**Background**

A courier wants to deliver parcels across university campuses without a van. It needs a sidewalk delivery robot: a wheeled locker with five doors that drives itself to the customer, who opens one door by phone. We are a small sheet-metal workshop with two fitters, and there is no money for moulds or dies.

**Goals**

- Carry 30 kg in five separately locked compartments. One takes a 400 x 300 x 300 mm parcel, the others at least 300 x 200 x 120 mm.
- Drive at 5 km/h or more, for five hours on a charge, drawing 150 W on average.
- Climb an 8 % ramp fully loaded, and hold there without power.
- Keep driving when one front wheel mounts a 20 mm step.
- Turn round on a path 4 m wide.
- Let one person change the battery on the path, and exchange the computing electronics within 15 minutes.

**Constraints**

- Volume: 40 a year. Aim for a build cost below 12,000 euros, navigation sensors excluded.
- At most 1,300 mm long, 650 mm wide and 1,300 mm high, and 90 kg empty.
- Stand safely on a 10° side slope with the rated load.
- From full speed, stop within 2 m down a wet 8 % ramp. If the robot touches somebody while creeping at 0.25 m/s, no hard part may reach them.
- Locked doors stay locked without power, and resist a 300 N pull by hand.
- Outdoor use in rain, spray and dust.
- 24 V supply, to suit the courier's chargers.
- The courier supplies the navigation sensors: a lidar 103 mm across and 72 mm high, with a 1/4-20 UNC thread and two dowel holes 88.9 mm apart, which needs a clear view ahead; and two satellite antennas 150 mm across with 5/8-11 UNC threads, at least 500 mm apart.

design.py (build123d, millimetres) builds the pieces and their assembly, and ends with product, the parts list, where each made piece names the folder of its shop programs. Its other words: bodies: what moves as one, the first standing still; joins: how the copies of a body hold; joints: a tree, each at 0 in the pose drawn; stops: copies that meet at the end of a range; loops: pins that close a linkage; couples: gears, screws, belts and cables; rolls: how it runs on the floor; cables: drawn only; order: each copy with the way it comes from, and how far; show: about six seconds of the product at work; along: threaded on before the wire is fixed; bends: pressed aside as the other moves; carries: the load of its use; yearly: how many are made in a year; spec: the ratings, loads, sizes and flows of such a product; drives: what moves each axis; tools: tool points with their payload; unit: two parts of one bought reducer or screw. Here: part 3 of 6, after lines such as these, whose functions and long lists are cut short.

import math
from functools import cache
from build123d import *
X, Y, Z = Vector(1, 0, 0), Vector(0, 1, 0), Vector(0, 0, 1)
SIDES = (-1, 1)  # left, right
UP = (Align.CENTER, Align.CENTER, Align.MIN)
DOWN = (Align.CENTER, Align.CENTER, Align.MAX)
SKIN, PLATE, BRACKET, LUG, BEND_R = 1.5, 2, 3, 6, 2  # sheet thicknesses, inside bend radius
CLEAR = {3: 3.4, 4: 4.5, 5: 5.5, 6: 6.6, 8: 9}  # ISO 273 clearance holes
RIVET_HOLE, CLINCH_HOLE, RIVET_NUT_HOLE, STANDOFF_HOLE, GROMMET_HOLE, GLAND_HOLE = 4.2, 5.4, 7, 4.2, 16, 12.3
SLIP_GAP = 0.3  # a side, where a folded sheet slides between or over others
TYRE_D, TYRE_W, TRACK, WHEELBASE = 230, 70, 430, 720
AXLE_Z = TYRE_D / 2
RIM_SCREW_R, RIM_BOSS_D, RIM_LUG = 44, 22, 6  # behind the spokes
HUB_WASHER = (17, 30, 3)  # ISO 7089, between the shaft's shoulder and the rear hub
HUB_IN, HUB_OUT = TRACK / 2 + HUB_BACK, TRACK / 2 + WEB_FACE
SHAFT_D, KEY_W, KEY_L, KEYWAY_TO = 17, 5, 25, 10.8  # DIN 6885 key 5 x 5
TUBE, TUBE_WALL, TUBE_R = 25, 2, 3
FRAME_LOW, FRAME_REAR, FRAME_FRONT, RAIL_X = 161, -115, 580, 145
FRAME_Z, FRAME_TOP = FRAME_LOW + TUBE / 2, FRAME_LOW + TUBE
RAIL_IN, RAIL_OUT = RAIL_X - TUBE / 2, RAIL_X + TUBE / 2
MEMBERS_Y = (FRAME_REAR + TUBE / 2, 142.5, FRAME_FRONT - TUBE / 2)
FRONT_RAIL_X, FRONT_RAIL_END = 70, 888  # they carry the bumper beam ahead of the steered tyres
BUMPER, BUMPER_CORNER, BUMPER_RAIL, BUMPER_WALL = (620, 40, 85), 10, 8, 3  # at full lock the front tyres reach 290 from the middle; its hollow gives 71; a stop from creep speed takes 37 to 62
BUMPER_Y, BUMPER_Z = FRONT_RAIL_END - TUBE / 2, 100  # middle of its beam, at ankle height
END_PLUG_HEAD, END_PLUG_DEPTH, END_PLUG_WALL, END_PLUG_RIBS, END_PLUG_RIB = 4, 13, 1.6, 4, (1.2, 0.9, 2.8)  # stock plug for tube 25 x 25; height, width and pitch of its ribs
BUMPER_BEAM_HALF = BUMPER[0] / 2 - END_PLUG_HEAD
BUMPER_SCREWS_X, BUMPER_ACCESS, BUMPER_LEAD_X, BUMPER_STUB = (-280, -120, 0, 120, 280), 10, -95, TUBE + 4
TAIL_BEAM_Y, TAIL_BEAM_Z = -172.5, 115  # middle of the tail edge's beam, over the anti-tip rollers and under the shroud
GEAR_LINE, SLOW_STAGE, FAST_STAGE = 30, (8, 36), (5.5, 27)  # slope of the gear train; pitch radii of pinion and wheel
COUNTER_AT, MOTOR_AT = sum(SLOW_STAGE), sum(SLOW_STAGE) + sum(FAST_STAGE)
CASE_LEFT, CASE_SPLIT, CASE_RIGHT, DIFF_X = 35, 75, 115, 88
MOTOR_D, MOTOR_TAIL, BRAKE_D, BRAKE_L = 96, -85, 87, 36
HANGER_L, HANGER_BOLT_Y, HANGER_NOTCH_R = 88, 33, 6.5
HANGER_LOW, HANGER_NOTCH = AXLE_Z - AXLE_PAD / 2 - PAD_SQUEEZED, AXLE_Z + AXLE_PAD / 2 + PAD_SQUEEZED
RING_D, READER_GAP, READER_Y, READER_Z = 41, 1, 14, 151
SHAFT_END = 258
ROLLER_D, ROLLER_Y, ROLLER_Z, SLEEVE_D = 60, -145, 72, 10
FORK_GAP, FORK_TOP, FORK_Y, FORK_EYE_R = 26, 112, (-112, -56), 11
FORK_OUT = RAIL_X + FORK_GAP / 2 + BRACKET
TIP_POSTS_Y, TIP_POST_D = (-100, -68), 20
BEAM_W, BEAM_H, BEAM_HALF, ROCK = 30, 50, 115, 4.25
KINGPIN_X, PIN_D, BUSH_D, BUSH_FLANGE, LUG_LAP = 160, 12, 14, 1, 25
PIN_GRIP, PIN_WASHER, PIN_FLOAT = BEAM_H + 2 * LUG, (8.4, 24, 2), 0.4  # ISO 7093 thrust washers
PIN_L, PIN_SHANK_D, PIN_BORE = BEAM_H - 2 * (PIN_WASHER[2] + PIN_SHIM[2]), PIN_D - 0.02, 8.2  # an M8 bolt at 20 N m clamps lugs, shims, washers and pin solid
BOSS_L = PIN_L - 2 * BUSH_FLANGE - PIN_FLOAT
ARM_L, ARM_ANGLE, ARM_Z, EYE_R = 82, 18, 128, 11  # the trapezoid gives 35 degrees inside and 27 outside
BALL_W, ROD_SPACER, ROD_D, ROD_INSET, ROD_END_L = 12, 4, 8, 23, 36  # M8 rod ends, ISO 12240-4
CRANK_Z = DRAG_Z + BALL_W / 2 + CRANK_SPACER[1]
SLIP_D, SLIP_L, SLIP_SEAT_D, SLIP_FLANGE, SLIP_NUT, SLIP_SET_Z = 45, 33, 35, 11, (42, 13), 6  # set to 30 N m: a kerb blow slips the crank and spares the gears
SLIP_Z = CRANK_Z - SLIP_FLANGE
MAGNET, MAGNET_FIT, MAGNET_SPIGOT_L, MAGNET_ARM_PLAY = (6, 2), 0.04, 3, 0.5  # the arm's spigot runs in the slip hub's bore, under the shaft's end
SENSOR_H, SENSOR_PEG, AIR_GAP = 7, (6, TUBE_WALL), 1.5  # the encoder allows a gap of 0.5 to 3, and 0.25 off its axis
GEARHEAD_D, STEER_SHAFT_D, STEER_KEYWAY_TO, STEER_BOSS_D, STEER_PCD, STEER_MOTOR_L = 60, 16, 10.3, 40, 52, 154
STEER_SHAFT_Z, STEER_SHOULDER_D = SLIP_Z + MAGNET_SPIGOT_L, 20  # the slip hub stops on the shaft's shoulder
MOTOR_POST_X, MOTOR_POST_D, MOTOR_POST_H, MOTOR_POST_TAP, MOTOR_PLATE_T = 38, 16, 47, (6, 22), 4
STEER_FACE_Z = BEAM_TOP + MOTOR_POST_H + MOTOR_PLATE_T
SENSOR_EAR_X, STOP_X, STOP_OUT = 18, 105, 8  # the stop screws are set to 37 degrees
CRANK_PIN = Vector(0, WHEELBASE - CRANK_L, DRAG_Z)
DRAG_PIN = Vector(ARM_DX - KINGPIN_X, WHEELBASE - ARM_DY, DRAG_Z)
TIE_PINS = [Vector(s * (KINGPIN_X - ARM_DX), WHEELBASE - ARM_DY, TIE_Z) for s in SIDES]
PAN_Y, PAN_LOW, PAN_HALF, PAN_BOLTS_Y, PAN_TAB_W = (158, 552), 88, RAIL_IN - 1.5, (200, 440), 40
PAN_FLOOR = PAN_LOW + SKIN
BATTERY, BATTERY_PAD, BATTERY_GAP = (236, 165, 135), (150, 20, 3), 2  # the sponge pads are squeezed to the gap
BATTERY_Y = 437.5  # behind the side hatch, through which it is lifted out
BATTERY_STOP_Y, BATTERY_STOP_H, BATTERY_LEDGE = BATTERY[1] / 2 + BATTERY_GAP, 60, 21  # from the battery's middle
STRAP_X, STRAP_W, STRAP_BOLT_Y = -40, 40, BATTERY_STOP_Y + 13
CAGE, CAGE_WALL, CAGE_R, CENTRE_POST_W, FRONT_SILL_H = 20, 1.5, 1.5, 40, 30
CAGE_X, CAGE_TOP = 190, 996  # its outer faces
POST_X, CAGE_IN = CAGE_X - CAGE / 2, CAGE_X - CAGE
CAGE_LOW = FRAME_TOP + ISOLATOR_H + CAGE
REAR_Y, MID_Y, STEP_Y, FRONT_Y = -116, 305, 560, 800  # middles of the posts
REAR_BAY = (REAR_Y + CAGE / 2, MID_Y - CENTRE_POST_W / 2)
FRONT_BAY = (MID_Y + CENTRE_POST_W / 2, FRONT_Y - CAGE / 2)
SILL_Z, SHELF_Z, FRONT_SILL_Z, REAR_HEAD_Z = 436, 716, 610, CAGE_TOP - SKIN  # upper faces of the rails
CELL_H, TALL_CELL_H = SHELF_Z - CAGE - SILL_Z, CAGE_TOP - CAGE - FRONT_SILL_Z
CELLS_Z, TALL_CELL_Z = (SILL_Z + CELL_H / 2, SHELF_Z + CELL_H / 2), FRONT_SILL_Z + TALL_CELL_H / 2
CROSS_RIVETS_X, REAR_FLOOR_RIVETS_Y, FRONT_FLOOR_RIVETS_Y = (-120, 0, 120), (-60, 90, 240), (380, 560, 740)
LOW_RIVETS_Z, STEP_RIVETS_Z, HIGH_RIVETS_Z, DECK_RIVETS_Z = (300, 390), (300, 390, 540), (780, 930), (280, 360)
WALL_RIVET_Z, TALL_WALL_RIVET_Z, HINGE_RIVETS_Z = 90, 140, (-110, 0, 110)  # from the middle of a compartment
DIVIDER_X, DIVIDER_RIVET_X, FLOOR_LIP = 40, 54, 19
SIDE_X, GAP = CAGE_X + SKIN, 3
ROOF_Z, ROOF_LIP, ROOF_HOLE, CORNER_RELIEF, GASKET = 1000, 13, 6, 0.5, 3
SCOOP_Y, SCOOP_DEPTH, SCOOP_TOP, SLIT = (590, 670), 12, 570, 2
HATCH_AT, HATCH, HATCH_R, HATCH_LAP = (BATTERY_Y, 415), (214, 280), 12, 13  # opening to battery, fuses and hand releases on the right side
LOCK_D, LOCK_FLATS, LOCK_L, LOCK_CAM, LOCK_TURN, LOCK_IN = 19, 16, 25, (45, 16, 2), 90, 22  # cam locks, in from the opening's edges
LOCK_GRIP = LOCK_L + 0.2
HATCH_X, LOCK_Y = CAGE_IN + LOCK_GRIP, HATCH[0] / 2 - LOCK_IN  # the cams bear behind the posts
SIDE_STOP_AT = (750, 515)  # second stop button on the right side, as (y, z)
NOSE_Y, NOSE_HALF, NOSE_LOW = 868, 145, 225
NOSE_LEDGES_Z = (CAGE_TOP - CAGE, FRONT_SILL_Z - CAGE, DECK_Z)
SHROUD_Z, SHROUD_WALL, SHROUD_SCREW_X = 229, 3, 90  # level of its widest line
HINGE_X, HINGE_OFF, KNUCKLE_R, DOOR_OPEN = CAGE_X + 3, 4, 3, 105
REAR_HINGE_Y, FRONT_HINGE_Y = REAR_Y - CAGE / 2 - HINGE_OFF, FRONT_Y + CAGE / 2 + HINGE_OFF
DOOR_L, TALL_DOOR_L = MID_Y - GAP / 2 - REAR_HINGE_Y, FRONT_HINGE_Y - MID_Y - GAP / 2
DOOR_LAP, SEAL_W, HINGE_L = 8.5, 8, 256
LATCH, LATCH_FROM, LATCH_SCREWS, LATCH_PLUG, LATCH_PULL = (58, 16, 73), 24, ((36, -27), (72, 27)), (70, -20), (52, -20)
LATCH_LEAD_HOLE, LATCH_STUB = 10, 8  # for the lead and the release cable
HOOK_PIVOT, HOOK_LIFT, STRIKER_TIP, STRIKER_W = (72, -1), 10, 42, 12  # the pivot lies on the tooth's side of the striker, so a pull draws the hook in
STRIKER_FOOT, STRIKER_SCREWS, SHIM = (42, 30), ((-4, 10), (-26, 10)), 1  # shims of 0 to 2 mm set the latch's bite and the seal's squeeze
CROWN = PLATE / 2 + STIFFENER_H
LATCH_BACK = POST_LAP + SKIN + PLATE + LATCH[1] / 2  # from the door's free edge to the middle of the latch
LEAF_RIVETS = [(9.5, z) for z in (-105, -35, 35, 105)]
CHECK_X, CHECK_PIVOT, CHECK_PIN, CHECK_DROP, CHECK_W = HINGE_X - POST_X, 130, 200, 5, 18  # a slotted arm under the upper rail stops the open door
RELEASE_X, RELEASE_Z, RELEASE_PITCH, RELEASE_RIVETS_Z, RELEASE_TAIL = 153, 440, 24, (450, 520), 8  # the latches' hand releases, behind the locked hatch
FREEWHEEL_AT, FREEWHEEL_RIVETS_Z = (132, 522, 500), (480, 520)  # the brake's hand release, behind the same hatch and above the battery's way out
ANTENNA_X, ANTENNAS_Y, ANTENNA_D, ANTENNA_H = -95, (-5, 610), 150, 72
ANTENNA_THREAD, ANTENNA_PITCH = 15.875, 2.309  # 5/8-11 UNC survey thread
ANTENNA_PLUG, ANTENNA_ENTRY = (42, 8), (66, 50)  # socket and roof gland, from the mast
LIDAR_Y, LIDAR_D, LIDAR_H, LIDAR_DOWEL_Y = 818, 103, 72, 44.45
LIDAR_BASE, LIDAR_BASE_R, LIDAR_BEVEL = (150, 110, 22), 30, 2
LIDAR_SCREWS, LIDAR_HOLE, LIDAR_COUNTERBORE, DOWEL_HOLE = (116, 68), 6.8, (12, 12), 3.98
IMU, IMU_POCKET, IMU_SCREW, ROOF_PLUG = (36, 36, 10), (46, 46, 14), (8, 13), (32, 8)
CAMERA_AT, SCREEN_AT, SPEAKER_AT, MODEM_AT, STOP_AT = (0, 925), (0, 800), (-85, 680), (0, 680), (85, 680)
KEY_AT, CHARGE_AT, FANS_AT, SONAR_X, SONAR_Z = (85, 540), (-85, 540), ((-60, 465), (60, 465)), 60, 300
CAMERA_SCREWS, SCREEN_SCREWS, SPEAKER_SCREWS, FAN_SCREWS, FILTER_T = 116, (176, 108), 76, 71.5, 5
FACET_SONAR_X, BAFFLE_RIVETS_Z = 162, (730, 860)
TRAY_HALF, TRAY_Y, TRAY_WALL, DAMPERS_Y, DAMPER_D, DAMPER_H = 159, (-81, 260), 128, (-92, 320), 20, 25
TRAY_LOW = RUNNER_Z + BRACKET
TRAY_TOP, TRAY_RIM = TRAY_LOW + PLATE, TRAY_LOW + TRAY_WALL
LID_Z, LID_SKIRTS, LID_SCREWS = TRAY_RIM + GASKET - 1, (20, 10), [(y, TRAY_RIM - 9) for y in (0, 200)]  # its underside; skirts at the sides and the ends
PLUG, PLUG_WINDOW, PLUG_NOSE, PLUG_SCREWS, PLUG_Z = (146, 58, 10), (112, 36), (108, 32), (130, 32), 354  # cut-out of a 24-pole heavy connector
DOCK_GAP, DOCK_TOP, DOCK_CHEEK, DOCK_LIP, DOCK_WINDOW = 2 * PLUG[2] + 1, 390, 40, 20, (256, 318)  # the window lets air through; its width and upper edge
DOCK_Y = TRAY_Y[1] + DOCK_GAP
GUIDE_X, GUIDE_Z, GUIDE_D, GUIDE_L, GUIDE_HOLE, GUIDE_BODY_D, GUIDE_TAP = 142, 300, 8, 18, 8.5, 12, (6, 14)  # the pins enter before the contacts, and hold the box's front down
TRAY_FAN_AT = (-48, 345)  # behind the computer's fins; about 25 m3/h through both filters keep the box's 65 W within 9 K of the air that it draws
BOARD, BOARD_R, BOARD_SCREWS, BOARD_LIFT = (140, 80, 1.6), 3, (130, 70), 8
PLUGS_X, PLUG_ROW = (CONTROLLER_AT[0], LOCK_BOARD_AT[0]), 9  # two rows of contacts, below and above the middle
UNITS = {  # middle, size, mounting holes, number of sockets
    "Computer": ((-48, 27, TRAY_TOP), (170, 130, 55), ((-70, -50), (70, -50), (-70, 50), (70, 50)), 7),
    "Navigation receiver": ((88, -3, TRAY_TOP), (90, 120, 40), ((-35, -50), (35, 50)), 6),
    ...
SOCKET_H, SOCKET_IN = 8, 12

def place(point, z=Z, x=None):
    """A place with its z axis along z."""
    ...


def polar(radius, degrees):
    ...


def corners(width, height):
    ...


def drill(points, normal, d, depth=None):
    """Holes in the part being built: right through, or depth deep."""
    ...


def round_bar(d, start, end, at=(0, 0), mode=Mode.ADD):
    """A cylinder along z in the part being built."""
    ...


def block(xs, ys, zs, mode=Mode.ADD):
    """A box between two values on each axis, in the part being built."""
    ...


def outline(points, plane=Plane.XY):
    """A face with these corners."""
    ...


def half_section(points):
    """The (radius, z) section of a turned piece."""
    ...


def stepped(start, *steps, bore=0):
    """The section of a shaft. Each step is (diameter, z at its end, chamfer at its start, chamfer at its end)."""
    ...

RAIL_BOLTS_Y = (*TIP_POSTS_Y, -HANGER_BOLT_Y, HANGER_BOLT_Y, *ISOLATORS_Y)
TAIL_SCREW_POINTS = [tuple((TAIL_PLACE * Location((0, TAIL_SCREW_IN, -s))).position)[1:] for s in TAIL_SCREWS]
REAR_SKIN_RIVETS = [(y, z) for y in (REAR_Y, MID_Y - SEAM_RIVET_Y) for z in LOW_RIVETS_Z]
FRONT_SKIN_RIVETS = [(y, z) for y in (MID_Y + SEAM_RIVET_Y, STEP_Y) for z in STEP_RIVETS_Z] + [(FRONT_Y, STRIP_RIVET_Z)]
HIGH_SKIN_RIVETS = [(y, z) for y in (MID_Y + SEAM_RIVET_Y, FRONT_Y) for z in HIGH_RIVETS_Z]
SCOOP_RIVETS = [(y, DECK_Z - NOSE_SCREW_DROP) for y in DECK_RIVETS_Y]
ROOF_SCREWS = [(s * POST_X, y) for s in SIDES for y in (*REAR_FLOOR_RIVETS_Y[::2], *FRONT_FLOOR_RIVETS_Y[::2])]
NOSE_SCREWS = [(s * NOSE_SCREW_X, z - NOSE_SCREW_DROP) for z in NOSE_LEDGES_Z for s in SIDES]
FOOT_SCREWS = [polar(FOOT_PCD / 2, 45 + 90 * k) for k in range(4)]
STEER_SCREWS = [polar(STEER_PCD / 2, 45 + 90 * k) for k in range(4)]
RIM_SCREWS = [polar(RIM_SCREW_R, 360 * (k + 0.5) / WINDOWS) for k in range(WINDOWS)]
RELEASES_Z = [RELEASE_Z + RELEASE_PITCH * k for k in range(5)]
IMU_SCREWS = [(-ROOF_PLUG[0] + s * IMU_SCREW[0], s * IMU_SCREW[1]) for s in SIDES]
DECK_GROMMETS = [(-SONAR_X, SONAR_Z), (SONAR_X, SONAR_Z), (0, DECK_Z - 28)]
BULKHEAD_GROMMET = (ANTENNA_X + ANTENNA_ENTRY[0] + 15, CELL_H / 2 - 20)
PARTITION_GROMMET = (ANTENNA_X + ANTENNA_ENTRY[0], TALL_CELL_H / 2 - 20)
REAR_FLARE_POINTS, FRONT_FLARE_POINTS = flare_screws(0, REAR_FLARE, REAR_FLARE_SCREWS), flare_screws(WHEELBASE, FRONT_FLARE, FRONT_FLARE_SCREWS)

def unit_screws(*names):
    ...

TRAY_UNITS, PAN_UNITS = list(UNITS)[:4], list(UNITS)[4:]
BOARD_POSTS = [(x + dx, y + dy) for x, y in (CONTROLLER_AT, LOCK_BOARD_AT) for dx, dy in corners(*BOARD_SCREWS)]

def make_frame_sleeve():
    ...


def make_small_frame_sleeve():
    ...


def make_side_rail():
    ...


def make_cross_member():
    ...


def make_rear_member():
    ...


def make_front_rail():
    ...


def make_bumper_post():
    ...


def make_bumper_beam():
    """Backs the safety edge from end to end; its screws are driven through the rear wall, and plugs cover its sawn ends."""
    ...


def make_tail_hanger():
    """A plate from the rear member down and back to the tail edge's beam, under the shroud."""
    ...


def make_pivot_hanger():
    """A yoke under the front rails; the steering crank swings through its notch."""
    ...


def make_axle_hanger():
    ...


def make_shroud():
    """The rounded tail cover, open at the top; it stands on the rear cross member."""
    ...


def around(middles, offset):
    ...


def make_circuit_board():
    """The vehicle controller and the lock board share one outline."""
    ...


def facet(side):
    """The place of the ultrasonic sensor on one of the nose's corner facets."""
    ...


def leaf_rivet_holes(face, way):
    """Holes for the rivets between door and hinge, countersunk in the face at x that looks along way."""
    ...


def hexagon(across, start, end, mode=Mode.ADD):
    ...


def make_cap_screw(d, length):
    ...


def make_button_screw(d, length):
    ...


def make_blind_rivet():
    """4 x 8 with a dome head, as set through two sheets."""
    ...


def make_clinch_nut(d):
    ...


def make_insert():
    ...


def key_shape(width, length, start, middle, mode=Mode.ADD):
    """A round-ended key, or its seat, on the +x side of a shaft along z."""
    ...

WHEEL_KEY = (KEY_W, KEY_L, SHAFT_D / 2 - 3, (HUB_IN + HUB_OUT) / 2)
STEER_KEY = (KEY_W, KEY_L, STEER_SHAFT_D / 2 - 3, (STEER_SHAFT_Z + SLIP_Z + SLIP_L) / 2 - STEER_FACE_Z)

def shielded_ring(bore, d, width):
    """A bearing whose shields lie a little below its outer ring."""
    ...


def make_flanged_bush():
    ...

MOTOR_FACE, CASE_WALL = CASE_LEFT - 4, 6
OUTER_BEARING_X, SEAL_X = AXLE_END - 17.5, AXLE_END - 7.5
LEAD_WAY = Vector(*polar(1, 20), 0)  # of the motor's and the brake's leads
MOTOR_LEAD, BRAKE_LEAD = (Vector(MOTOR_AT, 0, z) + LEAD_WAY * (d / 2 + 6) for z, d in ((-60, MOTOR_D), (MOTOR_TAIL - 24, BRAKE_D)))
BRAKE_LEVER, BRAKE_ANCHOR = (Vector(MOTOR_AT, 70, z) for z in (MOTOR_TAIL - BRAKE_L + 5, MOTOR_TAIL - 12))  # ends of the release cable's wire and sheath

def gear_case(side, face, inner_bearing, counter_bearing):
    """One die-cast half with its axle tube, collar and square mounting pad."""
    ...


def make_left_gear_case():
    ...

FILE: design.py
def make_right_gear_case():
    return gear_case(1, CASE_RIGHT, CASE_RIGHT + 6, CASE_RIGHT + 1)


def lead_boss(end, d):
    with Locations(place(end, LEAD_WAY)):
        Cylinder(d / 2, 8, align=DOWN)


def make_motor_stator():
    """The can with its magnets and end shields."""
    at = (MOTOR_AT, 0)
    with BuildPart() as stator:
        round_bar(MOTOR_D, MOTOR_TAIL, MOTOR_FACE, at)
        lead_boss(MOTOR_LEAD, 16)
        round_bar(MOTOR_D - 8, MOTOR_TAIL + 11, MOTOR_FACE - 11, at, Mode.SUBTRACT)
        round_bar(MOTOR_D - 8, -52, 10, at)
        round_bar(68, -52, 10, at, Mode.SUBTRACT)
        round_bar(26, MOTOR_TAIL + 3, MOTOR_FACE - 3, at, Mode.SUBTRACT)
        drill([(*at, 0)], Z, 13)
    return stator.part


def make_motor_rotor():
    """Armature, commutator, shaft and first pinion."""
    with BuildPart() as rotor:
        revolve(stepped(MOTOR_TAIL - 20, (10, -72, 0.5, 0), (28, -58, 0, 0), (50, -50, 3, 0), (67, 8, 0, 0), (50, 16, 0, 3), (10, 43, 0, 0), (2 * FAST_STAGE[0] - 0.4, 55, 0, 0.5)), Axis.Z)
    return rotor.part


def make_brake_body():
    at, low = (MOTOR_AT, 0), MOTOR_TAIL - BRAKE_L
    with BuildPart() as brake:
        round_bar(BRAKE_D, low, MOTOR_TAIL - 11.2, at)
        round_bar(BRAKE_D - 1, MOTOR_TAIL - 11, MOTOR_TAIL - 6.2, at)  # armature plate
        for dx, dy in (polar(36, 120 * k) for k in range(3)):
            round_bar(8, low, MOTOR_TAIL, (MOTOR_AT + dx, dy))
        lead_boss(BRAKE_LEAD, 8)
        for end in (BRAKE_LEVER, BRAKE_ANCHOR):  # hand release, and the ear for its cable
            block((end.X - 5, end.X + 5), (30, end.Y + 5), (end.Z - 3, end.Z))
        drill([BRAKE_ANCHOR], Z, 2, 4)
        drill([(*at, 0)], Z, 25)
    return brake.part


def make_brake_disc():
    with BuildPart() as disc:
        revolve(stepped(MOTOR_TAIL - 18, (24, MOTOR_TAIL - 6.1, 0, 0), (62, MOTOR_TAIL - 0.1, 0, 0), bore=10), Axis.Z)
    return disc.part


def make_countershaft():
    with BuildPart() as shaft:
        revolve(stepped(CASE_LEFT - 0.8, (8, 43, 0, 0), (2 * FAST_STAGE[1] - 0.4, 55, 0.5, 0.5), (2 * SLOW_STAGE[0] - 0.4, 72, 0, 0.5), (11, CASE_RIGHT - 6, 0, 0), (8, CASE_RIGHT + 0.8, 0, 0)), Axis.Z)
    return shaft.part


def make_differential():
    """The carrier with the final gear, the cross pin and both bevel pinions."""
    with BuildPart() as carrier:
        revolve(stepped(45, (24, 57, 0, 0), (2 * SLOW_STAGE[1] - 0.4, 71, 0.5, 0.5), (58, DIFF_X + 17, 0, 2), (24, DIFF_X + 20, 0, 0), bore=SHAFT_D + 0.1), Axis.Z)
        round_bar(48, DIFF_X - 14, DIFF_X + 14, mode=Mode.SUBTRACT)
        block((-14, 14), (-30, 30), (DIFF_X - 12, DIFF_X + 12), Mode.SUBTRACT)
        with Locations(place((0, 0, DIFF_X), X)):
            Cylinder(4, 54)
        for s in SIDES:
            with Locations(place((s * 11, 0, DIFF_X), X * s)):
                Cone(8, 13.4, 7, align=UP)
    return carrier.part


def half_shaft(side):
    """z points out toward the wheel; the bevel gear sits at its inner end."""
    centre, r, shoulder = side * DIFF_X, SHAFT_D / 2, HUB_IN - HUB_WASHER[2]
    with BuildPart() as shaft:
        revolve(half_section([
            (0, centre + 8), (10.2, centre + 8), (17.6, centre + 13.8), (r, centre + 13.8), (r, RAIL_OUT + 0.5), (10, RAIL_OUT + 0.5), (10, shoulder), (r, shoulder),
            (r, HUB_OUT - 1), (6, HUB_OUT - 1), (6, SHAFT_END), (0, SHAFT_END)]), Axis.Z)
        key_shape(*WHEEL_KEY, Mode.SUBTRACT)
        drill([(0, 0, SHAFT_END)], Z, 6, 13)
    return shaft.part


def make_left_half_shaft():
    return half_shaft(-1)


def make_right_half_shaft():
    return half_shaft(1)


def make_shaft_seal():
    with BuildPart() as seal:
        revolve(half_section([(SHAFT_D / 2, 0), (11, 0), (11, 5), (15.5, 5), (15.5, 0), (17.5, 0), (17.5, 7), (SHAFT_D / 2, 7)]), Axis.Z)
    return seal.part


def make_encoder_ring():
    with BuildPart() as ring:
        revolve(stepped(0, (RING_D, 10, 0, 0), (30, 18, 0, 0.5), bore=20.04), Axis.Z)
    return ring.part


def make_encoder_reader():
    """Origin on the axle; x points up."""
    face = RING_D / 2 + READER_GAP
    with BuildPart() as reader:
        block((face, face + 24), (-18, 18), (0, 10))
        block((face + 24, face + 29), (-3.5, 3.5), (1.5, 8.5))
        drill([(READER_Z - AXLE_Z, s * READER_Y, 0) for s in SIDES], Z, 3.2)
    return reader.part


def make_steering_gearbox():
    """Origin on its lower face."""
    with BuildPart() as box:
        revolve(stepped(1 - MOTOR_PLATE_T, (STEER_BOSS_D - 0.03, 0, 0.5, 0), (GEARHEAD_D, 70, 0.4, 0.4)), Axis.Z)
        drill([(*p, 0) for p in STEER_SCREWS], Z, 5, 10)
        drill([(0, 0, 0)], Z, STEER_SHAFT_D + 0.1, 28)
        round_bar(26, 28, 29, mode=Mode.SUBTRACT)
    return box.part


def make_steering_motor():
    with BuildPart() as motor:
        revolve(stepped(70, (52, STEER_MOTOR_L, 0, 1.5), (12, STEER_MOTOR_L + 4, 0, 0.5)), Axis.Z)
    return motor.part


def make_steering_shaft():
    end, shoulder = STEER_SHAFT_Z - STEER_FACE_Z, SLIP_Z + SLIP_L - STEER_FACE_Z
    with BuildPart() as shaft:
        revolve(stepped(end, (STEER_SHAFT_D, shoulder, 0.4, 0), (STEER_SHOULDER_D, shoulder + 1.5, 0, 0), (STEER_SHAFT_D, 28.1, 0, 0), (25.8, 28.9, 0, 0)), Axis.Z)
        key_shape(*STEER_KEY, Mode.SUBTRACT)
    return shaft.part


def make_slip_hub():
    """The keyed hub with its flange and first lining."""
    with BuildPart() as hub:
        revolve(stepped(0, (SLIP_D, SLIP_FLANGE, 0.5, 0), (SLIP_SEAT_D, SLIP_L, 0, 0.8), bore=STEER_SHAFT_D), Axis.Z)
        block((0, STEER_KEYWAY_TO), (-KEY_W / 2, KEY_W / 2), (0, SLIP_L), Mode.SUBTRACT)
        drill([(0, SLIP_D / 2, SLIP_SET_Z)], Y, 5, SLIP_D / 2)
    return hub.part


def make_slip_hub_nut():
    """Second lining, pressure plate, disc spring and locking nut."""
    d, height = SLIP_NUT
    with BuildPart() as nut:
        revolve(stepped(0, (SLIP_D, 5, 0, 0.5), (d - 2, 7, 0, 0), (d, height, 0.4, 0.4), bore=SLIP_SEAT_D), Axis.Z)
        with Locations((0, 0, height)), PolarLocations(d / 2, 4):
            Box(3, 5, 6, align=DOWN, mode=Mode.SUBTRACT)  # for a hook spanner
    return nut.part


def make_steering_sensor():
    with BuildPart() as sensor:
        with BuildSketch():
            SlotOverall(2 * SENSOR_EAR_X + 8, 10)
        extrude(amount=2)
        round_bar(24, 0, SENSOR_H)
        revolve(stepped(-SENSOR_PEG[1], (SENSOR_PEG[0] - 0.04, 0, 0.3, 0)), Axis.Z)
        block((-3, 3), (10, 15), (0.5, 6.5))
        drill([(s * SENSOR_EAR_X, 0, 0) for s in SIDES], Z, 3.2)
    return sensor.part


def make_sensor_magnet():
    with BuildPart() as magnet:
        round_bar(MAGNET[0], 0, MAGNET[1])
    return magnet.part


# ======== Bought door gear

KNUCKLES = 8


def hinge_knuckles(first):
    step = HINGE_L / KNUCKLES
    return [(k * step - HINGE_L / 2 + 0.1, (k + 1) * step - HINGE_L / 2 - 0.1) for k in range(first, KNUCKLES, 2)]


def make_hinge_post_leaf():
    face = HINGE_OFF - SKIN
    with BuildPart() as leaf:
        block((3.2, 23), (face, HINGE_OFF), (-HINGE_L / 2, HINGE_L / 2))
        for low, high in hinge_knuckles(0):
            round_bar(2 * KNUCKLE_R, low, high)
            extrude(outline([(0, 0), (2.9, 0), (5, face), (5, HINGE_OFF), (3.2, HINGE_OFF), (2.8, face), (1.2, face)], Plane.XY.offset(low)), high - low, dir=Z)
        round_bar(2.5, -HINGE_L / 2 + 1, HINGE_L / 2 - 1)
        drill([(HINGE_X - POST_X, 0, z) for z in HINGE_RIVETS_Z], Y, RIVET_HOLE)
    return leaf.part

def make_hinge_door_leaf():
    face = PLATE / 2
    with BuildPart() as leaf:
        block((face, face + SKIN), (KNUCKLE_R + 0.3, 15), (-HINGE_L / 2, HINGE_L / 2))
        for low, high in hinge_knuckles(1):
            round_bar(2 * KNUCKLE_R, low, high)
            block((face, face + SKIN), (0, 4), (low, high))
        drill([(0, 0, 0)], Z, 2.6)
        leaf_rivet_holes(face + SKIN, X)
    return leaf.part


def make_latch_case():
    depth, thick, height = LATCH
    with BuildPart() as case:
        block((LATCH_FROM, LATCH_FROM + depth), (-thick / 2, thick / 2), (-height / 2, height / 2))
        block((LATCH_FROM + 2, LATCH_FROM + depth - 3), (-1.7, 1.7), (-7, 18), Mode.SUBTRACT)
        block((LATCH_FROM, STRIKER_TIP + 3), (-thick, thick), (-2.5, 2.5), Mode.SUBTRACT)
        with Locations(place((HOOK_PIVOT[0], 0, HOOK_PIVOT[1]), Y)):
            Cylinder(2, thick)
        for (x, z), d in ((LATCH_PLUG, 9), (LATCH_PULL, 6)):
            with Locations(place((x, thick / 2, z), Y)):
                Cylinder(d / 2, LATCH_STUB, align=UP)
        drill([(x, 0, z) for x, z in LATCH_SCREWS], Y, CLEAR[4])
    return case.part


def make_latch_hook():
    """The striker lifts it by its sloping nose; the solenoid lifts it to open."""
    x, z = HOOK_PIVOT
    tooth = STRIKER_TIP - 3.2
    with BuildPart() as hook:
        with BuildSketch(Plane.XZ):
            Polygon((x, z - 4), (x, z + 4), (tooth + 15, 10), (tooth - 10, 10), (tooth - 10, 5), (tooth - 1.5, -3.5), (tooth, -3.5), (tooth, 4), (tooth + 12, 4), align=None)
            with Locations(HOOK_PIVOT):
                Circle(5)
                Circle(2.05, mode=Mode.SUBTRACT)
        extrude(amount=1.5, both=True)
    return hook.part


def make_release_knob():
    """The end of a latch's release cable: a sleeve through the bracket, and a knob that is drawn as one with it"""
    with BuildPart() as knob:
        revolve(stepped(-RELEASE_TAIL, (8, 0, 0.6, 0), (12, 2, 0, 0), (5, 9, 0, 0), (14, 16, 2, 2)), Axis.Z)
    return knob.part


def make_lock_barrel():
    with BuildPart() as barrel:
        revolve(stepped(-LOCK_L, (LOCK_D, 0, 0, 0), (23, 2.5, 0, 1), bore=13.1), Axis.Z)
        for s in SIDES:
            block((-LOCK_D, LOCK_D), (s * LOCK_FLATS / 2, s * LOCK_D), (-LOCK_L, 0), Mode.SUBTRACT)
    return barrel.part


def make_lock_plug():
    """With its cam, which points along x when locked."""
    reach, width, thick = LOCK_CAM
    with BuildPart() as plug:
        round_bar(13, -LOCK_GRIP, 2.5)
        block((-1.2, 1.2), (-4, 4), (-14, 2.5), Mode.SUBTRACT)  # keyway
        with BuildSketch(Plane.XY.offset(-LOCK_GRIP)):
            with Locations((-width / 2, 0)):
                RectangleRounded(reach + width / 2, width, 4, align=(Align.MIN, Align.CENTER))
        extrude(amount=-thick)
        hexagon(8, -LOCK_GRIP - thick - 3.5, -LOCK_GRIP - thick)
    return plug.part


# ======== Bought sensors and electrics

ANTENNA_RIM, ANTENNA_PLUG_Z = 37, 13  # above its hub's lower face


def make_antenna_base():
    with BuildPart() as base:
        revolve(half_section([(0, 0), (16, 0), (19, 8), (52, 28), (ANTENNA_D / 2 - 6, 31), (ANTENNA_D / 2 - 3, ANTENNA_RIM), (0, ANTENNA_RIM)]), Axis.Z)
        round_bar(12, ANTENNA_PLUG_Z, ANTENNA_RIM, ANTENNA_PLUG)  # TNC socket with its plug
        drill([(0, 0, 0)], Z, ANTENNA_THREAD, 21)
    return base.part


def make_antenna_dome():
    r, rim = ANTENNA_D / 2, ANTENNA_RIM
    with BuildPart() as dome:
        with BuildSketch(Plane.XZ):
            with BuildLine():
                Polyline((0, ANTENNA_H), (0, rim), (r - 1, rim), (r, rim + 2), (r, rim + 6))
                ThreePointArc((r, rim + 6), (r - 3, rim + 11), (r - 9, rim + 15))
                TangentArc((0, ANTENNA_H), (r - 9, rim + 15), tangent=(1, 0))
            make_face()
        revolve(axis=Axis.Z)
    return dome.part


LIDAR_BAND = (19, 57)


def make_lidar_housing():
    low, high = LIDAR_BAND
    with BuildPart() as housing:
        revolve(stepped(0, (LIDAR_D, low, 1, 0.5), (LIDAR_D - 10, high, 0, 0), (LIDAR_D, LIDAR_H, 0.5, 4)), Axis.Z)
        round_bar(10, -LIDAR_BASE[2] - PLATE - 3, 0, ROOF_PLUG)
        drill([(0, 0, 0)], Z, 6.35, 8)
        drill([(0, s * LIDAR_DOWEL_Y, 0) for s in SIDES], Z, 4.1, 5.5)
    return housing.part


def make_lidar_window():
    with BuildPart() as window:
        revolve(stepped(LIDAR_BAND[0], (LIDAR_D - 2, LIDAR_BAND[1], 0, 0), bore=LIDAR_D - 10), Axis.Z)
    return window.part


def make_inertial_unit():
    """Origin: the middle of the lidar base, level with the top of its pocket."""
    with BuildPart() as unit:
        with Locations((-ROOF_PLUG[0], 0)):
            Box(*IMU, align=DOWN)
        round_bar(8, -IMU_POCKET[2] - PLATE - 3, 0, (-ROOF_PLUG[0], ROOF_PLUG[1]))
        drill([(*p, 0) for p in IMU_SCREWS], Z, 3.2)
    return unit.part


def sockets(name):
    """The tips of a unit's row of sockets, from left to right."""
    (x, y, z), (width, depth, height), _, count = UNITS[name]
    return [Vector(x + (k / (count - 1) - 0.5) * (width - 20), y + depth / 2 - SOCKET_IN, z + height + SOCKET_H) for k in range(count)]


def make_unit(name, fins=0):
    """A boxed unit with tapped holes underneath and plugged sockets on top."""
    middle, (width, depth, height), holes, _ = UNITS[name]
    with BuildPart() as unit:
        with BuildSketch():
            RectangleRounded(width, depth, 4)
        extrude(amount=height)
        if fins:
            with BuildSketch(Plane.XY.offset(height)):
                with Locations((0, -2 * SOCKET_IN)), GridLocations((width - 10) / fins, 1, fins, 1):
                    Rectangle(0.6 * (width - 10) / fins, depth)
            extrude(amount=-height / 5, mode=Mode.SUBTRACT)
        for tip in sockets(name):
            round_bar(12, height, height + SOCKET_H, (tip.X - middle[0], tip.Y - middle[1]))
        drill([(*p, 0) for p in holes], Z, 4, 9)
    return unit.part


BATTERY_SOCKETS = ((50, -58), (75, -58), (100, -58))  # minus, plus, charge


def make_battery_case():
    width, length, height = BATTERY
    with BuildPart() as case:
        with BuildSketch():
            RectangleRounded(width, length, 6)
        extrude(amount=height - 3)
        with BuildSketch(Plane.XY.offset(2)):
            RectangleRounded(width - 4, length - 4, 4)
        extrude(amount=height, mode=Mode.SUBTRACT)
    return case.part


def make_battery_lid():
    width, length, height = BATTERY
    with BuildPart() as lid:
        with BuildSketch(Plane.XY.offset(height - 3)):
            RectangleRounded(width, length, 6)
        extrude(amount=3)
        for at in BATTERY_SOCKETS:
            round_bar(18, height, height + SOCKET_H, at)
        block((-8, 8), (-60, 60), (height, height + 35))  # carrying handle
        block((-8, 8), (-50, 50), (height, height + 25), Mode.SUBTRACT)
    return lid.part


def make_battery_cells():
    """Two banks of 7 x 4 lying 26650 cells of 5 Ah between three holders."""
    with BuildPart() as cells:
        for y in (-75, 0, 75):
            block((4 - BATTERY[0] / 2, BATTERY[0] / 2 - 4), (y - 3.5, y + 3.5), (2, 112))
        with Locations(place((0, 0, 57), Y, X)), GridLocations(32.5, 27, 7, 4):
            Cylinder(13, 150)
    return cells.part


def make_battery_board():
    with BuildPart() as board:
        block((-70, 70), (-79, 79), (118, 119.6))
        block((-60, 60), (-60, -25), (119.6, 129))  # switches under their heat sink
        for at in corners(130, 150):
            round_bar(6, 112, 118, at)
    return board.part


def plug_frame(back):
    """The flange of a docking connector and the body that passes through its sheet, in the part being built."""
    with BuildSketch() as face:
        RectangleRounded(*PLUG[:2], 5)
    extrude(face.sketch, PLUG[2])
    Box(PLUG_WINDOW[0] - 1, PLUG_WINDOW[1] - 1, back, align=DOWN)
    drill([(*p, 0) for p in corners(*PLUG_SCREWS)], -Z, 4, 9)


def make_tray_plug():
    """Its contact modules are drawn as one block"""
    with BuildPart() as plug:
        plug_frame(PLATE)
        Box(*PLUG_NOSE, DOCK_GAP, align=UP)
        chamfer(plug.edges().group_by(Axis.Z)[-1], 2)
    return plug.part


def make_dock_socket():
    """Its insert floats on springs in the flange, and is drawn as one with it"""
    with BuildPart() as socket:
        plug_frame(2 * PLATE)
        Box(*(size + 0.4 for size in PLUG_NOSE), PLUG[2], align=UP, mode=Mode.SUBTRACT)
    return socket.part


def behind_nose(width, height, depth, holes, plug):
    """A module on the back of the nose, z pointing out; its lead leaves sideways at x = plug."""
    with BuildPart() as module:
        with BuildSketch(Plane.XY.offset(-SKIN)):
            RectangleRounded(width, height, min(6, height / 3))
        extrude(amount=-depth)
        with Locations(place((plug, 0, -SKIN - 20), X)):
            Cylinder(4, 12)
        drill([(*p, -SKIN) for p in holes], Z, 4, 9)
    return module.part


CAMERA_SIZE, SCREEN_SIZE = (130, 30, 28), (190, 122, 28)


def make_camera():
    with BuildPart() as camera:
        add(behind_nose(*CAMERA_SIZE, [(s * CAMERA_SCREWS / 2, 0) for s in SIDES], -CAMERA_SIZE[0] / 2))
        for x in (-35, 0, 35):
            round_bar(14, -SKIN, -0.3, (x, 0))
    return camera.part


def make_touch_screen():
    with BuildPart() as screen:
        add(behind_nose(*SCREEN_SIZE, corners(*SCREEN_SCREWS), -SCREEN_SIZE[0] / 2))
        block((-77, 77), (-44, 44), (-SKIN, 0))
    return screen.part


def make_speaker():
    with BuildPart() as speaker:
        with BuildSketch(Plane.XY.offset(-SKIN)):
            SlotOverall(SPEAKER_SCREWS + 12, 14)
            Circle(33)
        extrude(amount=-8)
        revolve(half_section([(0, -30), (18, -30), (18, -18), (29, -9), (0, -9)]), Axis.Z)
        revolve(half_section([(0, -12), (8, -12), (29, -SKIN), (0, -SKIN)]), Axis.Z, mode=Mode.SUBTRACT)
        drill([(s * SPEAKER_SCREWS / 2, 0, 0) for s in SIDES], Z, 4)
    return speaker.part


FAN_FACE, FAN_DEPTH, FREEWHEEL_DEPTH = -SKIN - FILTER_T, 25, 30


def make_fan_frame():
    back = FAN_FACE - FAN_DEPTH
    with BuildPart() as frame:
        with BuildSketch(Plane.XY.offset(back)):
            RectangleRounded(80, 80, 4)
            Circle(38.2, mode=Mode.SUBTRACT)
        extrude(amount=FAN_DEPTH)
        round_bar(35, back, back + 3)
        block((-39, 39), (-2, 2), (back, back + 3))
        block((-2, 2), (-39, 39), (back, back + 3))
        drill([(*p, 0) for p in corners(FAN_SCREWS, FAN_SCREWS)], Z, CLEAR[4])
    return frame.part


def make_fan_rotor():
    with BuildPart() as rotor:
        round_bar(35, FAN_FACE - FAN_DEPTH + 3, FAN_FACE - 3)
        for k in range(7):
            with Locations(Location((*polar(25.5, 360 * k / 7), FAN_FACE - 12), (0, 0, 360 * k / 7)) * Rotation(40, 0, 0)):
                Box(21, 20, 1.2)
    return rotor.part


def make_panel_fitting(thread, depth, head_d, head_h):
    """A round switch, socket or sensor that goes through the nose and takes a nut behind."""
    with BuildPart() as fitting:
        revolve(stepped(-depth, (thread - 1.5, -14, 1, 0), (thread, 0, 0, 0), (head_d, head_h, 0, min(head_h / 2, 4))), Axis.Z)
    return fitting.part


def make_stop_head():
    with BuildPart() as head:
        revolve(half_section([(0, 11), (10, 11), (10, 20), (20, 22), (20, 32), (14, 38), (0, 39)]), Axis.Z)
    return head.part


def make_end_plug():
    """Origin on the tube's end."""
    (height, width, pitch), bore = END_PLUG_RIB, TUBE - 2 * TUBE_WALL
    with BuildPart() as plug:
        with BuildSketch():
            RectangleRounded(TUBE, TUBE, TUBE_R)
        extrude(amount=END_PLUG_HEAD)
        fillet(plug.edges().group_by(Axis.Z)[-1], END_PLUG_WALL)
        with BuildSketch():
            Rectangle(bore - 2 * height, bore - 2 * height)
        extrude(amount=-END_PLUG_DEPTH)
        with BuildSketch(*[Plane.XY.offset(-pitch * (k + 1)) for k in range(END_PLUG_RIBS)]):
            RectangleRounded(bore, bore, TUBE_R - TUBE_WALL)
        extrude(amount=width)
        hollow = bore - 2 * (height + END_PLUG_WALL)
        Box(hollow, hollow, END_PLUG_DEPTH, align=DOWN, mode=Mode.SUBTRACT)
    return plug.part


def make_bumper_rail():
    length, height, _ = BUMPER
    with BuildPart() as rail:
        Box(length, height, BUMPER_RAIL, align=UP)
        round_bar(7, -BUMPER_STUB, 0, (BUMPER_LEAD_X, 0))
        drill([(x, 0, 0) for x in BUMPER_SCREWS_X], Z, 4)
    return rail.part


def make_bumper():
    """The hollow rubber profile with its contact strip, which runs from end to end."""
    length, height, reach = BUMPER
    with BuildPart() as profile:
        for wall, mode in ((0, Mode.ADD), (BUMPER_WALL, Mode.SUBTRACT)):
            half = [(length / 2 - wall, BUMPER_RAIL + wall), (length / 2 - wall, reach - wall)]
            with BuildSketch(Plane.XZ) as plan:
                Polygon(*half, *[(-x, z) for x, z in reversed(half)], align=None)
                fillet(plan.vertices().group_by(Axis.Y)[-1], BUMPER_CORNER - wall)
            extrude(amount=height / 2 - wall, both=True, mode=mode)
            if not wall:
                fillet(profile.edges().filter_by(lambda e: abs(abs(e.center().Y) - height / 2) < 0.01 and e.center().Z > BUMPER_RAIL + 1), BUMPER_WALL + 2)
    return profile.part


def make_freewheel_handle():
    """Pulled and turned, it holds the brake off; its rod is drawn as one with its sleeve"""
    with BuildPart() as handle:
        add(make_panel_fitting(12, FREEWHEEL_DEPTH, 18, 5))
        round_bar(6, 5, 24)
        with Locations(place((0, 0, 24), X)):
            Cylinder(5, 44)
    return handle.part


# ======== Where the copies stand

BEAM = Location((0, WHEELBASE, AXLE_Z))
TRANSAXLE = place((0, 0, AXLE_Z), X, Vector(0, *polar(1, GEAR_LINE)))
STEERING, CRANK, SLIP_HUB = (place((0, WHEELBASE, z), Z, Y) for z in (STEER_FACE_Z, CRANK_Z, SLIP_Z))
KNUCKLES_AT = [Location((s * KINGPIN_X, WHEELBASE, AXLE_Z), (0, 90 - 90 * s, 0)) for s in SIDES]
DOORS = [Location((s * HINGE_X, REAR_HINGE_Y, z), (0, 90 + 90 * s, 0)) for s in SIDES for z in CELLS_Z] + [Location((HINGE_X, FRONT_HINGE_Y, TALL_CELL_Z), (0, 0, 180))]
LATCHES = [door * Location((0, length - LATCH_BACK, 0)) for door, length in zip(DOORS, [DOOR_L] * 4 + [TALL_DOOR_L])]
MASTS = [Location((ANTENNA_X, y, ROOF_Z)) for y in ANTENNAS_Y]
LIDAR = Location((0, LIDAR_Y, ROOF_Z))
PACK_AT, SIDE_HATCH = Location((0, BATTERY_Y, PAN_FLOOR)), Location((HATCH_X, *HATCH_AT))
BAY_Y = sum(REAR_BAY) / 2


def rear_axle(x, sides=SIDES):
    return [place((s * x, 0, AXLE_Z), X * s, Z) for s in sides]


def front_axle(x):
    return [place((s * x, WHEELBASE, AXLE_Z), X * s, Y) for s in SIDES]


def on_rails(ys, z, way=Z):
    return [place((s * RAIL_X, y, z), way) for s in SIDES for y in ys]


def on_side(points, x, sides=SIDES):
    return [place((s * x, y, z), X * s) for s in sides for y, z in points]


def on_nose(points, out=0, way=Y):
    return [place((x, NOSE_Y + out, z), way, X) for x, z in points]


def on_wall(y, way, middles, rivet_z):
    return [place((s * POST_X, y, z), way) for z in around(middles, rivet_z) for s in SIDES]


def toward(a, b, by=0):
    """A place by along the line from a to b, with z along it."""
    return place(a + (b - a).normalized() * by, b - a, Z)


def local(at, point, way):
    return at * place(point, way)


def spot(at, *point):
    return (at * Location(point)).position


def level(point, z):
    return Vector(point.X, point.Y, z)


def on_check(along, drop, z=Z, x=X):
    """For each door a place under its upper rail, so far along the door from the hinge; x is given as the door has it."""
    tops = [middle + CELL_H / 2 for middle in CELLS_Z] * 2 + [TALL_CELL_Z + TALL_CELL_H / 2]
    return [place(level(spot(door, CHECK_X, along, 0), top - drop), z, spot(door, *x) - door.position) for door, top in zip(DOORS, tops)]


WHEELS = rear_axle(TRACK / 2) + front_axle(TRACK / 2)
RIM_SCREWS_AT = [local(wheel, (*p, -RIM_LUG), -Z) for wheel in WHEELS for p in RIM_SCREWS]
LINK_ENDS = [(CRANK_PIN, DRAG_PIN), (DRAG_PIN, CRANK_PIN), (TIE_PINS[0], TIE_PINS[1]), (TIE_PINS[1], TIE_PINS[0])]
LINK_SPACERS = [Location(pin + Z * z) for pin, z in ((DRAG_PIN, -BALL_W / 2 - ROD_SPACER), (TIE_PINS[0], BALL_W / 2), (TIE_PINS[1], BALL_W / 2))]
LINK_NUTS = [place(pin - Z * BALL_W / 2, -Z) for pin in (CRANK_PIN, *TIE_PINS)]
PINS = [Location((s * KINGPIN_X, WHEELBASE, AXLE_Z)) for s in SIDES] + [place(BEAM.position, Y, X)]  # both kingpins and the beam's pivot
BUSHES, PIN_WASHERS, PIN_SHIMS = ([local(pin, (0, 0, s * length / 2), Z * s) for pin in PINS for s in SIDES] for length in (BOSS_L, PIN_L, PIN_L + 2 * PIN_WASHER[2]))
PIN_BOLTS, PIN_NUTS = ([local(pin, (0, 0, s * PIN_GRIP / 2), Z * s) for pin in PINS] for s in SIDES)
STOP_SCREWS = [place((s * STOP_X, WHEELBASE - BEAM_W / 2 - STOP_OUT + 45, ARM_Z), Y) for s in SIDES]
STOP_NUTS = [place((s * STOP_X, WHEELBASE + t * BEAM_W / 2, ARM_Z), Y * t) for t in SIDES for s in SIDES]
BUFFERS = [place((s * FRONT_RAIL_X, WHEELBASE, FRAME_LOW), -Z) for s in SIDES]
BUMPERS_AT = [place((0, FRONT_RAIL_END, BUMPER_Z), Y, X), place((0, TAIL_BEAM_Y - TUBE / 2, TAIL_BEAM_Z), -Y, X)]  # front, tail
END_PLUGS = ([place((s * BUMPER_BEAM_HALF, y, z), X * s, Y) for y, z in ((BUMPER_Y, BUMPER_Z), (TAIL_BEAM_Y, TAIL_BEAM_Z)) for s in SIDES]
             + [place((s * FRONT_RAIL_X, FRONT_RAIL_END, FRAME_Z), Y, X) for s in SIDES])
BUMPER_SCREWS = [local(at, (x, 0, -TUBE_WALL), -Z) for at in BUMPERS_AT for x in BUMPER_SCREWS_X]
HANGER_BOLTS, HANGER_NUTS = (on_rails((-HANGER_BOLT_Y, HANGER_BOLT_Y), z, way) for z, way in ((HANGER_LOW - LUG, -Z), (FRAME_TOP, Z)))
READER_SCREWS = [place((s * (RAIL_OUT + 10), t * READER_Y, READER_Z), X * s) for s in SIDES for t in SIDES]
TIP_BOLTS, TIP_NUTS = on_rails(TIP_POSTS_Y, FRAME_TOP), on_rails(TIP_POSTS_Y, FORK_TOP - BRACKET, -Z)
ROLLER_BOLTS = [place((s * (2 * RAIL_X - FORK_OUT), ROLLER_Y, ROLLER_Z), X * -s) for s in SIDES]
ROLLER_NUTS = [place((s * FORK_OUT, ROLLER_Y, ROLLER_Z), X * s) for s in SIDES]
BATTERY_STOPS = [PACK_AT * Location((0, s * BATTERY_STOP_Y, 0), (0, 0, 90 - 90 * s)) for s in SIDES]
STRAP = PACK_AT * Location((STRAP_X, 0, BATTERY_STOP_H))
STRAP_BOLTS, STRAP_NUTS = ([local(STRAP, (0, s * STRAP_BOLT_Y, t * SKIN), Z * t) for s in SIDES] for t in (1, -1))
SHROUD_SCREWS = [place((s * SHROUD_SCREW_X, FRAME_REAR + TUBE, FRAME_Z), Y) for s in SIDES]
FRAME_SLEEVES = on_rails(RAIL_BOLTS_Y, FRAME_TOP) + [Location((s * FRONT_RAIL_X, WHEELBASE, FRAME_TOP)) for s in SIDES]
SMALL_FRAME_SLEEVES = on_rails(PAN_BOLTS_Y, FRAME_TOP) + SHROUD_SCREWS
BATTERY_PADS = [stop * place((0, 0, BATTERY_STOP_H / 2), -Y, X) for stop in BATTERY_STOPS] + [PACK_AT * place((STRAP_X, 0, BATTERY[2] + BATTERY_GAP), -Z, Y)]
PAN_SCREWS = [place((*p, PAN_LOW), -Z) for p in unit_screws(*PAN_UNITS)]
CROSS_TUBES = [Location((0, y, z - CAGE / 2), (turn, 0, 0)) for y, z, turn in (
    (REAR_Y, CAGE_LOW + CAGE, 0), (REAR_Y, SILL_Z, 0), (REAR_Y, REAR_HEAD_Z, 180), (REAR_BAY[1] + CAGE / 2, CAGE_LOW + CAGE, 0), (REAR_BAY[1] + CAGE / 2, CAGE_TOP, 0),
    (STEP_Y, CAGE_LOW + CAGE, 0), (FRONT_Y, FRONT_SILL_Z, 0), (FRONT_Y, CAGE_TOP, 0))]
TRAY_SCREWS = [place((*p, TRAY_LOW), -Z) for p in unit_screws(*TRAY_UNITS)]
LID_SCREWS_AT, LID_NUTS = on_side(LID_SCREWS, TRAY_HALF + SLIP_GAP + SKIN), [place((s * (TRAY_HALF - PLATE), y, z), X * -s) for s in SIDES for y, z in LID_SCREWS]
TRAY_PLUGS, DOCK_SOCKETS = ([place((x, y, PLUG_Z), way, X) for x in PLUGS_X] for y, way in ((TRAY_Y[1], Y), (DOCK_Y, -Y)))
PLUG_SCREWS_AT, SOCKET_SCREWS_AT = ([local(at, (*p, -PLATE), -Z) for at in halves for p in corners(*PLUG_SCREWS)] for halves in (TRAY_PLUGS, DOCK_SOCKETS))
GUIDE_PINS = [place((s * GUIDE_X, DOCK_Y, GUIDE_Z), -Y) for s in SIDES]
TRAY_FAN = place((TRAY_FAN_AT[0], TRAY_Y[0] + PLATE + FILTER_T + FAN_DEPTH - FAN_FACE, TRAY_FAN_AT[1]), Y, X)  # it blows outward, through a filter that keeps spray out
TRAY_FAN_PAD = FAN_FACE - FAN_DEPTH - FILTER_T
TRAY_FAN_SCREWS, TRAY_FAN_SPACERS, TRAY_FAN_NUTS = ([local(TRAY_FAN, (*p, z), way) for p in corners(FAN_SCREWS, FAN_SCREWS)]
                                                    for z, way in ((TRAY_FAN_PAD - PLATE, -Z), (TRAY_FAN_PAD + FILTER_T, -Z), (FAN_FACE, Z)))
BOARD_Z = TRAY_TOP + BOARD_LIFT
BOARD_SCREWS_AT = [Location((*p, BOARD_Z + BOARD[2])) for p in BOARD_POSTS]
WALL_RIVETS = (on_wall(REAR_BAY[0] + SKIN, Y, CELLS_Z, WALL_RIVET_Z) + on_wall(REAR_BAY[1] - SKIN, -Y, CELLS_Z, WALL_RIVET_Z))
PARTITION_RIVETS = on_wall(FRONT_BAY[0] + SKIN, Y, [TALL_CELL_Z], TALL_WALL_RIVET_Z) + on_wall(FRONT_BAY[1] - SKIN, -Y, [TALL_CELL_Z], TALL_WALL_RIVET_Z)
FLOOR_RIVETS = [Location((s * POST_X, y, z + SKIN)) for z, ys in ((SILL_Z, REAR_FLOOR_RIVETS_Y), (SHELF_Z, REAR_FLOOR_RIVETS_Y), (FRONT_SILL_Z, FRONT_FLOOR_RIVETS_Y)) for s in SIDES for y in ys]
DIVIDER_RIVETS = [place((-s * DIVIDER_RIVET_X, y - t * 2 * SKIN, z), Y * -t) for s, middle in zip(SIDES, CELLS_Z) for t, y in zip(SIDES, REAR_BAY) for z in around([middle], WALL_RIVET_Z)]
DECK_RIVETS = [place((s * POST_X, STEP_Y + CAGE / 2 + SKIN, z), Y) for s in SIDES for z in DECK_RIVETS_Z]
BRACKET_RIVETS = [place((x, FRONT_Y, z - SKIN), -Z) for z in NOSE_LEDGES_Z[:2] for x in CROSS_RIVETS_X]
POST_RIVETS = ([place((CAGE_IN - SKIN, FRONT_Y, z), -X) for z in BAFFLE_RIVETS_Z] + [place((POST_X, FRONT_BAY[0] + SKIN, z), Y) for z in RELEASE_RIVETS_Z]
               + [place((POST_X, STEP_Y - CAGE / 2 - SKIN, z), -Y) for z in FREEWHEEL_RIVETS_Z])
RELEASES = [place((RELEASE_X, FRONT_BAY[0] + SKIN, z), Y) for z in RELEASES_Z]
LOCKS = [SIDE_HATCH * place((0, s * LOCK_Y, 0), X, Y * s) for s in SIDES]
PANEL_RIVETS = [place((x, REAR_Y, z), way) for z, way in ((SILL_Z - CAGE - SKIN, -Z), (REAR_HEAD_Z + SKIN, Z)) for x in CROSS_RIVETS_X]
SKIN_RIVETS = on_side(REAR_SKIN_RIVETS + FRONT_SKIN_RIVETS, SIDE_X) + on_side(HIGH_SKIN_RIVETS, SIDE_X, (-1,)) + on_side(SCOOP_RIVETS, SIDE_X - SCOOP_DEPTH)
FLARE_SCREWS = [place((s * CAGE_X, y, z), X * -s) for points in (REAR_FLARE_POINTS, FRONT_FLARE_POINTS) for s in SIDES for y, z in points]
HINGE_RIVETS = [local(door, (HINGE_X - POST_X, HINGE_OFF - SKIN, z), -Y) for door in DOORS for z in HINGE_RIVETS_Z]
LEAF_RIVETS_AT = [local(door, (-PLATE / 2, y, z), -X) for door in DOORS for y, z in LEAF_RIVETS]
CHECK_LUGS, CHECK_ARMS = on_check(CHECK_PIVOT, CHECK_DROP), on_check(CHECK_PIVOT, CHECK_DROP, x=Y)
CHECK_NUTS, CHECK_PINS = on_check(CHECK_PIN, 0, -Z), on_check(CHECK_PIN, 1, -Z)
RIVET_NUTS = [Location((*p, CAGE_TOP)) for p in ROOF_SCREWS] + CHECK_NUTS
STRIKER_SCREWS_AT, STRIKER_NUTS = ([local(latch, (x, y, z), way) for latch in LATCHES for y, z in STRIKER_SCREWS] for x, way in ((CROWN + SHIM + PLATE, X), (CROWN - SKIN, -X)))
LATCH_SCREWS_AT, LATCH_NUTS = ([local(latch, (x, y, z), way) for latch in LATCHES for x, z in LATCH_SCREWS] for y, way in ((-LATCH[1] / 2, -Y), (LATCH[1] / 2 + PLATE + SKIN, Y)))
CLINCH_NUTS = on_nose(NOSE_SCREWS, -2 * SKIN, -Y) + [place((s * (CAGE_X - SLIP_GAP - SKIN), y, z), X * -s) for s in SIDES for y, z in TAIL_SCREW_POINTS]
PANEL_SCREWS = on_nose(NOSE_SCREWS) + on_side(TAIL_SCREW_POINTS, SIDE_X)
GLANDS = [mast * Location((*ANTENNA_ENTRY, 0)) for mast in MASTS]
GROMMETS = ([place((BULKHEAD_GROMMET[0], REAR_BAY[1], CELLS_Z[1] + BULKHEAD_GROMMET[1]), Y)] + [place((x, STEP_Y + CAGE / 2 + SKIN, z), Y) for x, z in DECK_GROMMETS]
            + [Location((s * ROOF_PLUG[0], LIDAR_Y + ROOF_PLUG[1], z)) for z in NOSE_LEDGES_Z[:2] for s in SIDES]
            + [place((PARTITION_GROMMET[0], FRONT_BAY[0] + SKIN, TALL_CELL_Z + PARTITION_GROMMET[1]), Y)])
FOOT_SCREWS_AT = [local(mast, (*p, -PLATE), -Z) for mast in MASTS for p in FOOT_SCREWS]
BASE_SCREWS_AT = [local(LIDAR, (*p, -PLATE), -Z) for p in corners(*LIDAR_SCREWS)]
SONARS = on_nose([(s * SONAR_X, SONAR_Z) for s in SIDES]) + [facet(s) for s in SIDES]
STOP, KEY, CHARGE, MODEM = on_nose([STOP_AT, KEY_AT, CHARGE_AT, MODEM_AT])
SIDE_STOP, FREEWHEEL = place((SIDE_X - SCOOP_DEPTH, *SIDE_STOP_AT), X), place(FREEWHEEL_AT, X, Z)
SWITCH_DEPTH, CHARGE_DEPTH, MODEM_DEPTH, SONAR_DEPTH = 48, 26, 20, 32


def nut_behind(at):
    return local(at, (0, 0, -SKIN), -Z)


def on_arch(axle_y, span):
    return [place((s * SIDE_X, axle_y, AXLE_Z), X * s, Vector(0, *polar(1, sum(span) / 2))) for s in SIDES]


def copies(piece, places):
    return [at * piece for at in places]

if __name__ == "__main__":
    rivet, board, clinch_nut, bush = make_blind_rivet(), make_circuit_board(), make_clinch_nut(4), make_flanged_bush()
    assembly = Compound(children=[
        # Frame
        *copies(make_side_rail(), on_rails([0], FRAME_Z)),  # Side rail
        Location((0, MEMBERS_Y[0], FRAME_Z)) * make_rear_member(),  # Rear member-1
        *copies(make_cross_member(), [Location((0, y, FRAME_Z)) for y in MEMBERS_Y[1:]]),  # Cross member
        *copies(make_front_rail(), [Location((s * FRONT_RAIL_X, WHEELBASE, FRAME_Z)) for s in SIDES]),  # Front rail
        *copies(make_pivot_hanger(), [place((0, WHEELBASE + y, AXLE_Z), -Y, X) for y in (-BEAM_H / 2, BEAM_H / 2 + LUG)]),  # Pivot hanger
        *copies(make_bumper_post(), [Location((s * FRONT_RAIL_X, BUMPER_Y, 0)) for s in SIDES]),  # Bumper post
        *copies(make_tail_hanger(), [Location((s * FRONT_RAIL_X, 0, 0)) for s in SIDES]),  # Tail hanger
        *copies(make_bumper_beam(), [Location((0, BUMPER_Y, BUMPER_Z)), Location((0, TAIL_BEAM_Y, TAIL_BEAM_Z), (180, 0, 0))]),  # Bumper beam
        *copies(make_end_plug(), END_PLUGS),  # Tube end plug
        *copies(make_bumper_rail(), BUMPERS_AT),  # Bumper rail
        *copies(make_bumper(), BUMPERS_AT),  # Bumper
        *copies(make_button_screw(4, 8), BUMPER_SCREWS),  # Bumper screw, thread lock
        *copies(make_frame_sleeve(), FRAME_SLEEVES),  # Frame sleeve
        *copies(make_small_frame_sleeve(), SMALL_FRAME_SLEEVES),  # Small frame sleeve
        Location((0, FRAME_REAR, SHROUD_Z)) * make_shroud(),  # Shroud-1
        *copies(make_insert(), [at * Location((0, 0, -TUBE)) for at in SHROUD_SCREWS]),  # Shroud insert
        *copies(make_cap_screw(5, 35), SHROUD_SCREWS),  # Shroud screw
        # Transaxle
        TRANSAXLE * make_left_gear_case(),  # Left gear case-1
        TRANSAXLE * make_right_gear_case(),  # Right gear case-1
        TRANSAXLE * make_motor_stator(),  # Motor stator-1
        TRANSAXLE * Location((MOTOR_AT, 0, 0)) * make_motor_rotor(),  # Motor rotor-1
        TRANSAXLE * make_brake_body(),  # Brake body-1
        TRANSAXLE * Location((MOTOR_AT, 0, 0)) * make_brake_disc(),  # Brake disc-1
        TRANSAXLE * Location((COUNTER_AT, 0, 0)) * make_countershaft(),  # Countershaft-1
        TRANSAXLE * make_differential(),  # Differential-1
        rear_axle(0)[0] * make_left_half_shaft(),  # Left half-shaft-1
        rear_axle(0)[1] * make_right_half_shaft(),  # Right half-shaft-1
        *copies(shielded_ring(SHAFT_D + 0.04, 35, 10), rear_axle(OUTER_BEARING_X) + rear_axle(CASE_LEFT - 6, (1,)) + rear_axle(CASE_RIGHT - 4, (1,))),  # Half-shaft bearing
        *copies(shielded_ring(8.04, 22, 7), [TRANSAXLE * Location((COUNTER_AT, 0, z)) for z in (CASE_LEFT - 1, CASE_RIGHT - 6)]),  # Countershaft bearing
        *copies(shielded_ring(10.04, 26, 8), [TRANSAXLE * Location((MOTOR_AT, 0, z)) for z in (MOTOR_TAIL + 3, MOTOR_FACE - 11)]),  # Motor bearing
        *copies(make_shaft_seal(), rear_axle(SEAL_X)),  # Shaft seal
        *copies(make_axle_hanger(), [place((s * RAIL_IN, 0, HANGER_LOW), X * s, Y * s) for s in SIDES]),  # Axle hanger
